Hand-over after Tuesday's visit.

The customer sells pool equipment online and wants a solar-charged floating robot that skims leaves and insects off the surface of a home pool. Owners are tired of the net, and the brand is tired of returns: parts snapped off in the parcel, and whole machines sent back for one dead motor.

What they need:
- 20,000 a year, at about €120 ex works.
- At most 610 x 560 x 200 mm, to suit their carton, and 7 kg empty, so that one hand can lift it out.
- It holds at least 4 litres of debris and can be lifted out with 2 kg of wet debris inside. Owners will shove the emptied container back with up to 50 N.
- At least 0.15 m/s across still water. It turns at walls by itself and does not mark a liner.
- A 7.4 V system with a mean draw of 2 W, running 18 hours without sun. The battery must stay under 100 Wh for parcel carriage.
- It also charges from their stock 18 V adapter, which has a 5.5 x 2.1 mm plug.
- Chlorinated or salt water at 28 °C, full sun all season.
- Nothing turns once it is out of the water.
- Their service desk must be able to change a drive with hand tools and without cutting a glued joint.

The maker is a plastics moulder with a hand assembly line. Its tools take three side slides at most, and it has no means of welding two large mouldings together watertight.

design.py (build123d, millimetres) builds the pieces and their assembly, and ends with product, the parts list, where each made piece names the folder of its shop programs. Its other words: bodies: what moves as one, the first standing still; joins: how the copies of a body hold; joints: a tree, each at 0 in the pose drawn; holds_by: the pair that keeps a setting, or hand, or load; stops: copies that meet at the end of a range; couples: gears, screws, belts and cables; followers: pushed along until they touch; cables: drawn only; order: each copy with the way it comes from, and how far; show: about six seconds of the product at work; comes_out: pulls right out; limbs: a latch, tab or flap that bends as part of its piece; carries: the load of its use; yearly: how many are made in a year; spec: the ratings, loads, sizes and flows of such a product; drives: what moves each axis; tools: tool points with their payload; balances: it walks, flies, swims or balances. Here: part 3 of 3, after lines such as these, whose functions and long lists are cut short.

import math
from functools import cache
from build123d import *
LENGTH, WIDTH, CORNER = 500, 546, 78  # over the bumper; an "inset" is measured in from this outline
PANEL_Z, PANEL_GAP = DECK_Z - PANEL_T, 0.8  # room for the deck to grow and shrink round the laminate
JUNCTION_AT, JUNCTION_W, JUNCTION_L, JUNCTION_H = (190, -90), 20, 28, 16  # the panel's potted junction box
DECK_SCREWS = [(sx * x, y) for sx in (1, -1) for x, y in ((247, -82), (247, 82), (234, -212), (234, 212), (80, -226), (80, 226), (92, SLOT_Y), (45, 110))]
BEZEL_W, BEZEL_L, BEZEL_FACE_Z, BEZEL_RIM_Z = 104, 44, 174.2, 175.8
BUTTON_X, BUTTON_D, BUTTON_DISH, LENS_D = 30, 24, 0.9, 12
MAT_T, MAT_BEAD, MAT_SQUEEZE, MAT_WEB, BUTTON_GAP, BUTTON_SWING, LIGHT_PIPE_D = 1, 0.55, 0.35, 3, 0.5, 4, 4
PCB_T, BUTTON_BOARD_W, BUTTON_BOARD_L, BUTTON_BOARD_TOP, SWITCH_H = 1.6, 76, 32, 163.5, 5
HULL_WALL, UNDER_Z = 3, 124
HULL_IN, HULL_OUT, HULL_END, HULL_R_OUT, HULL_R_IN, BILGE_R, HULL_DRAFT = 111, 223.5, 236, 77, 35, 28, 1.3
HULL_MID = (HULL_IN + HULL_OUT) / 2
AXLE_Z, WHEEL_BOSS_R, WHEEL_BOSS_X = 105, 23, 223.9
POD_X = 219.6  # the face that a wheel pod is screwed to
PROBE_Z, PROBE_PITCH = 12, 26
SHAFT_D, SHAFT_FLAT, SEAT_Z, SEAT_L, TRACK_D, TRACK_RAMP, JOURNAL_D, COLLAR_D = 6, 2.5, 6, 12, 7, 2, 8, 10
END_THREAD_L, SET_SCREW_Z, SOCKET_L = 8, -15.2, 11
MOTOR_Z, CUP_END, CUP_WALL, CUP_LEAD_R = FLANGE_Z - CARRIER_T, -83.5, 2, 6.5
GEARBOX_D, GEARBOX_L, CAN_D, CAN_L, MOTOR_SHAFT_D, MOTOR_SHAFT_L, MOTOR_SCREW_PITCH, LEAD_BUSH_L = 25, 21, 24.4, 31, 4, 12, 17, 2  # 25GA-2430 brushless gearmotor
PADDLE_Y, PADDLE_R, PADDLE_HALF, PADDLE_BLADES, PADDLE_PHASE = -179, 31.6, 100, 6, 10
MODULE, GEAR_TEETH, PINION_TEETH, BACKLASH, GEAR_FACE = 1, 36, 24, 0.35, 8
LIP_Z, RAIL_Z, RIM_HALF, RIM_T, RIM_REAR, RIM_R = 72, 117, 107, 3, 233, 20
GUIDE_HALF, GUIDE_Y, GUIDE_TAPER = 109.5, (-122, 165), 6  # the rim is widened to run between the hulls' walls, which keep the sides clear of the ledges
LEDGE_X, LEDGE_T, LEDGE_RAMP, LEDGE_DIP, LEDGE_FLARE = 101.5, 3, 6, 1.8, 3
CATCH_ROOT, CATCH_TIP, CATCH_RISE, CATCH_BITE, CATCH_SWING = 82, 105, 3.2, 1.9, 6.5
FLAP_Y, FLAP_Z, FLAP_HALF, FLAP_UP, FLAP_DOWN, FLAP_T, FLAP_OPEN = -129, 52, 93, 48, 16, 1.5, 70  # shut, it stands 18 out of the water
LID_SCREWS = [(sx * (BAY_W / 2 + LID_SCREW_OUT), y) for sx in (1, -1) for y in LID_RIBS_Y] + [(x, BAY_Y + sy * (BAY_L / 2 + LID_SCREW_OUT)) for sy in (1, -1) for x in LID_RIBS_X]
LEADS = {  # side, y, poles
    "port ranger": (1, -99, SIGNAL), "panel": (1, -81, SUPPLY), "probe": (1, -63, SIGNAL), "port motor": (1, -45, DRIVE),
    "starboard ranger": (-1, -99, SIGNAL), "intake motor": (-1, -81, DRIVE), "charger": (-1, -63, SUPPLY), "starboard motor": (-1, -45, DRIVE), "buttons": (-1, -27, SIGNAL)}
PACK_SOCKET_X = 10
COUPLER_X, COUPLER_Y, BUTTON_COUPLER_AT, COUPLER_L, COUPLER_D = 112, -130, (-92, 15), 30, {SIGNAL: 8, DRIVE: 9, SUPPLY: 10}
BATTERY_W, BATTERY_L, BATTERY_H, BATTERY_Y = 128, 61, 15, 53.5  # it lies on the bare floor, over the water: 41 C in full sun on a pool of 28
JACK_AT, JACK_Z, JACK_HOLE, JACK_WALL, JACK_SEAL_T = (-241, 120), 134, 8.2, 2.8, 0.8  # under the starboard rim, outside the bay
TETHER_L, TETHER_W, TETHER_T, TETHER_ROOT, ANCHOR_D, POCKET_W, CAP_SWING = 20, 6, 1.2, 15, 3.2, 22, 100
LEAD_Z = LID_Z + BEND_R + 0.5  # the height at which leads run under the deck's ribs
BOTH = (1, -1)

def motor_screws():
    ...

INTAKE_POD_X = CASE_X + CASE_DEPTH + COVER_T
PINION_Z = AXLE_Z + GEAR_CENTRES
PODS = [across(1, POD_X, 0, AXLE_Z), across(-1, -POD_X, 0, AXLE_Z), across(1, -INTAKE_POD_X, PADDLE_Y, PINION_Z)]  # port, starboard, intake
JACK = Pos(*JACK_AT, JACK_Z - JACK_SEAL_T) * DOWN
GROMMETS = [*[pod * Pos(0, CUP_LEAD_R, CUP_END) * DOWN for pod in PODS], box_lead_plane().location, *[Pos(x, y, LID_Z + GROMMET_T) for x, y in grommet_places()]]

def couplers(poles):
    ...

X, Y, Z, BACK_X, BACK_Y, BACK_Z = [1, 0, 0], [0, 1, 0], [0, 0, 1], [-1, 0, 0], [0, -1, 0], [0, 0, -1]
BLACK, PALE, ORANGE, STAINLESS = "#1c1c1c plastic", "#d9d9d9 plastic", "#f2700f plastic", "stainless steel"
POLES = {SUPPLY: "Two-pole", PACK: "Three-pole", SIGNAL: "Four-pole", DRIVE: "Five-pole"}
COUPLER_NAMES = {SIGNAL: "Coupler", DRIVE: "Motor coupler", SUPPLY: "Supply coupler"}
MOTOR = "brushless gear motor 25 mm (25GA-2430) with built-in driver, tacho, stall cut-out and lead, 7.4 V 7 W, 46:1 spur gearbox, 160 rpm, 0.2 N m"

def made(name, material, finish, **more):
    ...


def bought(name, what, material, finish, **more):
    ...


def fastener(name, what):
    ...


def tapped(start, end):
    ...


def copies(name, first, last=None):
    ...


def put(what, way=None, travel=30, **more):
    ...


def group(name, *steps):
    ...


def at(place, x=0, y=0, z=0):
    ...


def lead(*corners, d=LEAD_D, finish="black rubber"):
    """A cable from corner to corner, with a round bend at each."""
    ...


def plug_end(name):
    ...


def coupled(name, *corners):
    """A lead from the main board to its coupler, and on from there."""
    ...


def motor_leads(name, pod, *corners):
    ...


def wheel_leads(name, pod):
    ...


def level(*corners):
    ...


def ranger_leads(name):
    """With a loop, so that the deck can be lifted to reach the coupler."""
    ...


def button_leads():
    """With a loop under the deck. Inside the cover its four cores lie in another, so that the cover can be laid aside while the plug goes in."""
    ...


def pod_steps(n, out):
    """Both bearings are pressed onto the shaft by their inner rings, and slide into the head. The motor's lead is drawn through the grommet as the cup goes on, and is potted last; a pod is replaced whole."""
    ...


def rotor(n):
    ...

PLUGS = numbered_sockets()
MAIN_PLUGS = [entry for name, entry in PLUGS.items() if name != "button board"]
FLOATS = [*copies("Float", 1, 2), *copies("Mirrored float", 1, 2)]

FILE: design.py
LID_GROMMETS, LID_POTTINGS = copies("Grommet", 5, len(GROMMETS)), copies("Potting", 5, len(GROMMETS))
BASKET_TRAVEL = 300
POD_PUSH = SEAT_Z + SEAT_L + 0.4
PANEL_WAY, CHARGER_WAY = (145, -155), (-205, JACK_AT[1] - 20)
PROBE_WAY = HULL_MID + 22, -26, PROBE_Z + 6
INTAKE_WAY = -HULL_OUT - 6

product = {
    "name": "Solar pool skimmer",
    "yearly": 20000,
    "pieces": {
        **made("Hull", "ASA", BLACK), **made("Deck", "ASA", PALE), **made("Bumper", "TPE", ORANGE), **made("Sensor window", "PC", PALE),
        **made("Bezel", "ASA", PALE), **made("Keypad", "silicone", "#707070 plastic"), **made("Lens", "PC", "#787878 plastic"), **made("Button cover", "ASA", PALE),
        **made("Float", "foam", "white plastic"), **made("Mirrored float", "foam", "white plastic"),
        **made("Wheel", "PP", ORANGE), **made("Hub cap", "PP", ORANGE),
        **made("Pod head", "ABS", BLACK), **made("Pod cup", "ABS", BLACK), **made("Motor carrier", "PA6-GF30", "dark grey plastic"),
        **made("Output shaft", "stainless steel 316", STAINLESS, threads=[tapped([0, 0, SEAT_Z + SEAT_L], [0, 0, SEAT_Z + SEAT_L - END_THREAD_L]), tapped([0, COLLAR_D / 2, SET_SCREW_Z], [0, MOTOR_SHAFT_D / 2, SET_SCREW_Z])]),
        **made("Intake paddle", "PP", ORANGE), **made("Idler stub", "stainless steel 316", STAINLESS), **made("Drive stub", "stainless steel 316", STAINLESS),
        **made("Paddle bearer", "ASA", BLACK), **made("Gear case", "ASA", BLACK), **made("Gear cover", "ASA", BLACK), **made("Hood", "ASA", BLACK),
        **made("Intake gear", "acetal (POM)", "white plastic"), **made("Intake pinion", "acetal (POM)", "white plastic"),
        **made("Basket", "PP", BLACK), **made("Mesh liner", "fabric", "clear", flexible=True),
        **made("Flap", "ABS", BLACK), **made("Flap weight", "stainless steel 316", STAINLESS), **made("Flap float", "foam", BLACK),
        **made("Bay lid", "ABS", "light grey plastic"), **made("Bay gasket", "silicone", "black rubber"), **made("Battery pad", "foam", "dark grey plastic"), **made("Socket cap", "silicone", "black rubber"),
        **made("Main board", "FR4", "green plastic"), **made("Button board", "FR4", "green plastic"),
        **bought("Solar panel", "monocrystalline solar panel, ETFE laminate on 1 mm foam tape, with potted junction box and lead, 18 V 20 W", "FR4", "#5c5c5c plastic", grams=700),
        **bought("Battery", "lithium-ion battery pack 2S, 7.4 V 6 Ah, 44 Wh, with protection board and thermistor", "lithium-ion cells", "#1668b8 plastic", grams=234),
        **bought("Gearmotor", MOTOR, "steel", "zinc steel", grams=92, threads=[tapped([x, y, 0], [x, y, -5]) for x, y in motor_screws()]),
        **bought("Gearmotor shaft", MOTOR, "steel", "steel", grams=2),
        **fastener("Front bearing inner ring", "BEARING 688"), **fastener("Front bearing outer ring", "BEARING 688"),
        **fastener("Rear bearing inner ring", "BEARING 688"), **fastener("Rear bearing outer ring", "BEARING 688"),
        **bought("Lip seal", "rotary shaft seal 7 x 16 x 5, double lip, FKM", "rubber FKM", "black rubber", grams=2),
        **bought("O-ring", "ORING 34x2", "rubber FKM", "black rubber"),
        **bought("Grommet", "rubber grommet for a 5 mm hole, 5 x 3, 1.5 mm panel", "rubber EPDM", "black rubber", grams=0.19, flexible=True),
        **bought("Potting", "polyurethane potting resin", "TPU", "black rubber", grams=0.15),
        **{name: entry for poles, kind in COUPLER_NAMES.items() for half, finish in (("socket", "white plastic"), ("plug", "light grey plastic"))
           for name, entry in bought(f"{kind} {half}", f"sealed in-line connector {COUPLER_D[poles]} x {COUPLER_L}, crimped, keyed and latching, IP67, {poles} poles, 3 A", "PBT-GF30", finish, grams=round(0.02 * COUPLER_D[poles] ** 2, 1)).items()},
        **bought("Bush", "water-lubricated acetal collar bearing, bore 8, outside 10, 10 long", "acetal (POM)", "dark grey plastic", grams=0.55),
        **{name: entry for poles, kind in POLES.items() for name, entry in bought(f"{kind} socket", f"JST XH board socket S{poles}B-XH-A, {poles} poles, 3 A", "PA6", "white plastic", grams=round(0.15 * poles, 2)).items()},
        **{name: entry for poles, kind in POLES.items() for name, entry in bought(f"{kind} plug", f"JST XH keyed plug XHP-{poles}, 3 A", "PA6", "#efe8d4 plastic", grams=round(0.1 * poles, 2)).items()},
        **bought("Ranger", "60 GHz pulsed radar range sensor, potted, 3.3 V 20 mA, 1 m", "ABS", BLACK, grams=4), **bought("Water probe", "water contact sensor, two 316 electrodes, potted, 3.3 V", "ABS", "grey plastic", grams=3),
        **bought("Charging socket", "sealed DC panel socket 5.5 x 2.1, IP67, M8 x 1, with moulded-in lead, 24 V 3 A", "brass", "nickel", grams=4,
                 threads=[{"male": True, "d": 8, "pitch": 1, "from": [0, 0, 0], "to": [0, 0, -8]}]), **fastener("Socket nut", "ISO4035 M8x1"),
        **bought("Socket seal", "flat sealing washer 8 x 11 x 1, EPDM", "rubber EPDM", "black rubber", grams=0.05),
        **bought("Vent", "self-adhesive ePTFE membrane vent, 12 mm", "PET", "white plastic", grams=0.1), **bought("Desiccant", "silica gel bag 5 g, self-adhesive", "card", "white plastic", grams=5),
        **bought("Ferrite", "ferrite sleeve 8 x 3.2 x 14", "ferrite", "dark grey paint", grams=3),
        **fastener("Deck screw", "TAPPING 3.5x13"), **fastener("Mounting screw", "TAPPING 2.9x13"), **fastener("Board screw", "TAPPING 2.9x8"), **fastener("Weight screw", "TAPPING 2.9x8"),
        **{name: entry for use in ("Pod", "Cover", "Case", "Lid", "Ranger", "Probe", "Bezel") for name, entry in fastener(f"{use} screw", "TAPPING 2.9x9.5").items()},
        **fastener("Motor screw", "ISO10642 M3x6"), **fastener("Set screw", "ISO4026 M3x3"), **fastener("Wheel screw", "ISO7045 M3x8"), **fastener("Gear screw", "ISO7045 M3x6"), **fastener("Washer", "ISO7089 M3"), **bought("Flap pin", "grooved pin 3 x 12, round head, stainless steel, ISO 8746", "stainless steel 316", STAINLESS, grams=0.84)},
    "bodies": {
        "frame": ["Hull-1"],
        "port wheel": ["Wheel-1", "Hub cap-1", "Wheel screw-1", *rotor(1)],
        "starboard wheel": ["Wheel-2", "Hub cap-2", "Wheel screw-2", *rotor(2)],
        "intake paddle": ["Intake paddle-1", "Idler stub-1", "Drive stub-1", "Intake gear-1", "Washer-4", "Gear screw-2"],
        "intake pinion": ["Intake pinion-1", "Gear screw-1", *rotor(3)],
        "basket": ["Basket-1", "Mesh liner-1"],
        "flap": ["Flap-1", "Flap weight-1", "Flap float-1", *copies("Weight screw", 1, 2), *copies("Flap pin", 1, 2)]},
    "joins": [
        ["Solar panel-1", "Deck-1", "glue"], ["Sensor window-1", "Deck-1", "glue"], ["Bezel-1", "Deck-1", "glue"], ["Lens-1", "Bezel-1", "glue"], ["Vent-1", "Bay lid-1", "glue"], ["Desiccant-1", "Hull-1", "glue"],
        ["Button cover-1", "Deck-1", "glue"], ["Vent-2", "Button cover-1", "glue"], ["Grommet-4", "Button cover-1", "snap"], ["Potting-4", "Button cover-1", "glue"],
        ["Bay gasket-1", "Bay lid-1", "press"], ["Socket cap-1", "Hull-1", "snap"], *[[name, "Battery-1", "glue"] for name in copies("Battery pad", 1, 2)],
        *[[f"{a}-{n}", f"{b}-{n}", how] for n in (1, 2, 3) for a, b, how in (
            ("Front bearing inner ring", "Output shaft", "press"), ("Rear bearing inner ring", "Output shaft", "press"),
            ("Lip seal", "Pod head", "press"), ("Grommet", "Pod cup", "snap"), ("Potting", "Pod cup", "glue"))],
        *[[name, "Bay lid-1", "snap"] for name in LID_GROMMETS], *[[name, "Bay lid-1", "glue"] for name in (*LID_POTTINGS, *copies("Ferrite", 1, 3))],
        *[join for n in (1, 2) for join in ([f"Hub cap-{n}", f"Wheel-{n}", "snap"], [f"Flap pin-{n}", "Flap-1", "press"])],
        ["Bush-1", "Paddle bearer-1", "press"], ["Bush-2", "Gear case-1", "press"], ["Idler stub-1", "Intake paddle-1", "press"], ["Drive stub-1", "Intake paddle-1", "press"],
        # thread locker on every screw that turns or shakes
        *[[f"Set screw-{n}", f"Output shaft-{n}", "glue"] for n in (1, 2, 3)], *[[f"Motor screw-{k}", f"Gearmotor-{(k + 1) // 2}", "glue"] for k in range(1, 7)],
        *[[f"Wheel screw-{n}", f"Output shaft-{n}", "glue"] for n in (1, 2)], ["Gear screw-1", "Output shaft-3", "glue"], ["Gear screw-2", "Drive stub-1", "glue"],
        ["Mesh liner-1", "Basket-1", "weld"], ["Flap float-1", "Flap-1", "glue"],
        *[[socket, "Button board-1" if name == "button board" else "Main board-1", "solder"] for name, (socket, _, _) in PLUGS.items()], *[[plug, socket, "press"] for socket, plug, _ in PLUGS.values()]],
    "joints": [
        {"name": "port wheel", "type": "hinge", "on": "frame", "moves": "port wheel", "at": [POD_X, 0, AXLE_Z], "axis": X},
        {"name": "starboard wheel", "type": "hinge", "on": "frame", "moves": "starboard wheel", "at": [-POD_X, 0, AXLE_Z], "axis": X},
        {"name": "intake paddle", "type": "hinge", "on": "frame", "moves": "intake paddle", "at": [0, PADDLE_Y, AXLE_Z], "axis": X},
        {"name": "intake pinion", "type": "hinge", "on": "frame", "moves": "intake pinion", "at": [-INTAKE_POD_X, PADDLE_Y, PINION_Z], "axis": X},
        {"name": "basket", "type": "slide", "on": "frame", "moves": "basket", "at": [0, 0, RAIL_Z], "axis": Y, "range": [0, BASKET_TRAVEL], "comes_out": True, "holds_by": ["Basket-1", "Hull-1"]},
        # afloat the flap shuts by itself; in air it stays shut upright or bow down, when debris could slide toward it
        {"name": "flap", "type": "hinge", "on": "basket", "moves": "flap", "at": [0, FLAP_Y, FLAP_Z], "axis": BACK_X, "range": [0, FLAP_OPEN], "holds_by": "load"}],
    "limbs": [
        *[{"name": f"{name} button", "of": "Keypad-1", "box": [[s * BUTTON_X - BUTTON_D / 2, -BUTTON_D / 2, BUTTON_BOARD_TOP], [s * BUTTON_X + BUTTON_D / 2, BUTTON_D / 2, BEZEL_RIM_Z]],
           "at": [s * (BUTTON_X - BUTTON_D / 2), 0, PANEL_Z + MAT_T / 2], "axis": [0, s, 0], "range": [0, BUTTON_SWING]} for s, name in zip(BOTH, ("power", "mode"))],
        *[{"name": f"{name} catch", "of": "Basket-1", "box": [[min(xs), CATCH_ROOT, RAIL_Z - 1], [max(xs), CATCH_TIP + 0.7, UNDER_Z]], "at": [sum(xs) / 2, CATCH_ROOT, RAIL_Z + RIM_T / 2], "axis": BACK_X, "range": [0, CATCH_SWING]}
          for name, xs in (("port", (LEDGE_X - 0.7, GUIDE_HALF + 1)), ("starboard", (0.7 - LEDGE_X, -GUIDE_HALF - 1)))],
        {"name": "socket cap", "of": "Socket cap-1", "box": [[-POCKET_W / 2, -TETHER_ROOT, -5], [POCKET_W / 2, POCKET_W / 2, 15]], "at": list(at(JACK, 0, -TETHER_ROOT, TETHER_T / 2 - JACK_SEAL_T)), "axis": X, "range": [0, CAP_SWING]}],
    "followers": [{"joint": f"{name} catch", "between": [f"{name} catch", "Hull-1"], "toward": -1} for name in ("port", "starboard")],  # each rides over its click rib and springs back
    "stops": [{"joint": "basket", "at": 0, "between": ["Basket-1", "Hull-1"]}, {"joint": "flap", "at": 0, "between": ["Flap-1", "Basket-1"]}, {"joint": "flap", "at": FLAP_OPEN, "between": ["Flap-1", "Basket-1"]}],
    "couples": [{"follows": "intake pinion", "drive": "intake paddle", "ratio": -GEAR_TEETH / PINION_TEETH, "between": ["Intake pinion-1", "Intake gear-1"]}],
    "drives": [  # each motor's own limit of 1 A sets its peak; at full speed the wheels pull 0.8 to 1.2 N and make 0.2 m/s
        {"joint": "port wheel", "by": ["Gearmotor-1", "Gearmotor shaft-1"], "rated": 0.2, "peak": 0.28, "speed": 960},
        {"joint": "starboard wheel", "by": ["Gearmotor-2", "Gearmotor shaft-2"], "rated": 0.2, "peak": 0.28, "speed": 960},
        {"joint": "intake paddle", "by": ["Gearmotor-3", "Gearmotor shaft-3"], "rated": 0.27, "peak": 0.38, "speed": 640}],
    "tools": [{"on": "Basket-1", "at": [0, 40, FLAP_Z], "payload_kg": 2}],  # wet debris, as it is lifted out; afloat the water bears it
    "carries": [{"on": ["Basket-1"], "newtons": 20}],
    "balances": True,  # it floats

    # Supply rails
    #   SUN   18 V, 1.1 A   panel (lead "panel") or an 18 V adapter (lead "charger"), each through a diode to the LT3652 charger, which gives 8.3 V, 1.5 A while the pack is within 0 to 45 C
    #   VBAT  7.4 V, 3 A with all motors stalled, 0.27 A cruising   pack (lead "battery": plus, minus, thermistor) through a 3 A slow fuse
    #   VMOT  7.4 V, 3 A   VBAT through an IRF7404 switch: the three motors
    #   3V3   3.3 V, 80 mA peak, 15 mA mean   MCP1703 from VBAT: controller, gyroscope, rangers, lamp and buzzer
    # Loads and inputs
    #   each motor                  VMOT, ground (2 x 0.25 mm2), speed, direction, tacho; its built-in driver limits it to 1 A and cuts out when stalled,
    #                               and at a missing tacho the controller reverses it, then stops and sounds   leads "port motor", "starboard motor" and "intake motor"
    #   rangers                     3V3, ground, signal to the ADC, enable   leads "port ranger" and "starboard ranger"
    #   water probe                 short pulses through a capacitor in each leg, so no direct current flows; out of the water the motors stop   lead "probe"
    #   power and mode buttons, lamp   lead "buttons"; the power button is the stop: it opens the VMOT switch
    "cables": [
        *wheel_leads("port motor", PODS[0]), *wheel_leads("starboard motor", PODS[1]),
        *motor_leads("intake motor", PODS[2], (INTAKE_WAY, LEADS["intake motor"][1], LEAD_Z), (INTAKE_WAY, PADDLE_Y, PINION_Z + CUP_LEAD_R)),
        *coupled("panel", *level((PANEL_WAY[0], LEADS["panel"][1]), PANEL_WAY, (JUNCTION_AT[0], PANEL_WAY[1]), (JUNCTION_AT[0], JUNCTION_AT[1] - JUNCTION_L / 2))),
        *coupled("charger", *level((CHARGER_WAY[0], LEADS["charger"][1]), CHARGER_WAY, JACK_AT), at(JACK, z=-13)),
        *coupled("probe", *level((PROBE_WAY[0], LEADS["probe"][1]), PROBE_WAY[:2]), PROBE_WAY, (HULL_MID, *PROBE_WAY[1:]), (HULL_MID, -6, PROBE_WAY[2])),
        *ranger_leads("port ranger"), *ranger_leads("starboard ranger"), *button_leads(),
        # a loop inside the bay lets the lid be lifted to unplug the battery
        lead(plug_end("battery"), *[(x, y, 137.5) for x, y in ((PACK_SOCKET_X, 6), (62, -2), (62, 19))], (10, 16, 139.5), (0, BATTERY_Y - BATTERY_L / 2, 139.5))],
    "order": [
        *pod_steps(1, X), *pod_steps(2, BACK_X), *pod_steps(3, X),
        group("port case", put("Paddle bearer-1"), put("Bush-1", BACK_X, 15)), group("starboard case", put("Gear case-1"), put("Bush-2", X, 15)),
        group("intake drive", put("Gear cover-1"), put("@pod 3", BACK_X), put(copies("Mounting screw", 7, 9), X), put("Intake pinion-1", X), put("Washer-3", X), put("Gear screw-1", X)),
        group("intake", put("Intake paddle-1"), put("Idler stub-1", X), put("Drive stub-1", BACK_X), put("@port case", X, 40), put("Hood-1", BACK_X, 230), put("@starboard case", BACK_X, 40),
              put("Intake gear-1", BACK_X), put("Washer-4", BACK_X), put("Gear screw-2", BACK_X), put("@intake drive", BACK_X), put(copies("Cover screw", 1, 2), BACK_X)),
        group("main board", put("Main board-1"), put([socket for socket, _, _ in MAIN_PLUGS], BACK_Z, 10)),
        # each lead is threaded through its ferrite and grommet and potted before its crimped contacts go into their plug or coupler
        group("lid", put("Bay lid-1"), put(LID_GROMMETS, Z, 10), put(copies("Ferrite", 1, 3), Z, 10), put(LID_POTTINGS, in_place="poured"), put("Vent-1", Z, 10), put("Bay gasket-1", BACK_Z, 15),
              put("@main board", BACK_Z, 15), put(copies("Board screw", 1, 4), BACK_Z), *[put(plug, way, 8) for _, plug, way in MAIN_PLUGS]),
        group("button cover", put("Button cover-1"), put("Grommet-4", BACK_X, 10), put("Potting-4", in_place="poured"), put("Vent-2", BACK_Z, 10)),
        group("button board", put("Button board-1"), put(PLUGS["button board"][0], BACK_Z, 10)),
        group("bezel", put("Bezel-1"), put("Lens-1", Z, 15), put("Keypad-1", BACK_Z, 15)),
        group("deck", put("Deck-1"), put("Solar panel-1", Z, 25), put("Sensor window-1", Z, 15), put("@bezel", Z, 20), put("@button board", BACK_Z), put(copies("Bezel screw", 1, 4), BACK_Z),
              put(PLUGS["button board"][1], PLUGS["button board"][2], 8), put("@button cover", BACK_Z), put(copies("Ranger", 1, 2), BACK_Z), put(copies("Ranger screw", 1, 4), BACK_Z)),
        group("flap", put("Flap-1"), put("Flap weight-1", BACK_Y, 10), put(copies("Weight screw", 1, 2), BACK_Y), put("Flap float-1", Y, 10)),
        group("basket", put("Basket-1"), put("Mesh liner-1", Z, 100), put("@flap", path=[[0, -1, 0], [0, 0, 90]]), put("Flap pin-1", X, 15), put("Flap pin-2", BACK_X, 15)),
        put("Hull-1"), put("Socket seal-1", BACK_Z), put("Charging socket-1", BACK_Z), put("Socket nut-1", Z), put("Socket cap-1", BACK_Z, 15), put("Water probe-1", Z, 160), put(copies("Probe screw", 1, 2), Z, 160), put(FLOATS, Z, 160),
        put("@pod 1", path=[[-POD_PUSH, 0, 0], [0, 0, 90]]), put(copies("Mounting screw", 1, 3), X, 60), put("@pod 2", path=[[POD_PUSH, 0, 0], [0, 0, 90]]), put(copies("Mounting screw", 4, 6), BACK_X, 60),
        put("@intake", Z, 100), put(copies("Case screw", 1, 4), Z),
        put("Battery-1", Z), put(copies("Battery pad", 1, 2), Z), put("Desiccant-1", Z), put("@lid", Z), put(copies("Lid screw", 1, len(LID_SCREWS)), Z),
        # each half of a coupler comes on its own lead and is mated here; the pair is put in as one
        *[put([f"{kind} socket-{n + 1}", f"{kind} plug-{n + 1}"], Z) for poles, kind in COUPLER_NAMES.items() for n in range(len(couplers(poles)))],
        put(copies("Bumper", 1, 2), Z), put("@deck", Z, 70), put(copies("Deck screw", 1, len(DECK_SCREWS)), BACK_Z, 40),
        *[put(f"{name}-{n}", way, 60) for n, way in ((1, X), (2, BACK_X)) for name in ("Wheel", "Washer", "Wheel screw", "Hub cap")],
        put("@basket", Y, 480)],
    "show": [
        {"move": {"power button": BUTTON_SWING}, "seconds": 0.2}, {"move": {"power button": 0}, "seconds": 0.2},
        {"move": {"port wheel": 1080, "starboard wheel": 1080, "intake paddle": 540, "flap": FLAP_OPEN}, "seconds": 1.5, "steady": True},  # under way, skimming
        {"move": {"port wheel": 2160, "starboard wheel": 0, "intake paddle": 1080}, "seconds": 1.5, "steady": True},  # turning at a wall
        {"move": {"flap": 0}, "seconds": 0.5},
        {"move": {"basket": BASKET_TRAVEL - 40}, "seconds": 1.2},  # drawn out to be emptied
        {"move": {"basket": 0}, "seconds": 1}],
    "spec": {"size": [WIDTH, LENGTH, BEZEL_RIM_Z], "grams": 6100, "volts": 7.4, "watts": 2, "run_hours": 18,
             "loads": [{"on": "Basket-1", "newtons": 50, "way": BACK_Y, "at": [0, RIM_REAR, RAIL_Z + RIM_T / 2]}]},  # a hand pushes the basket home
}
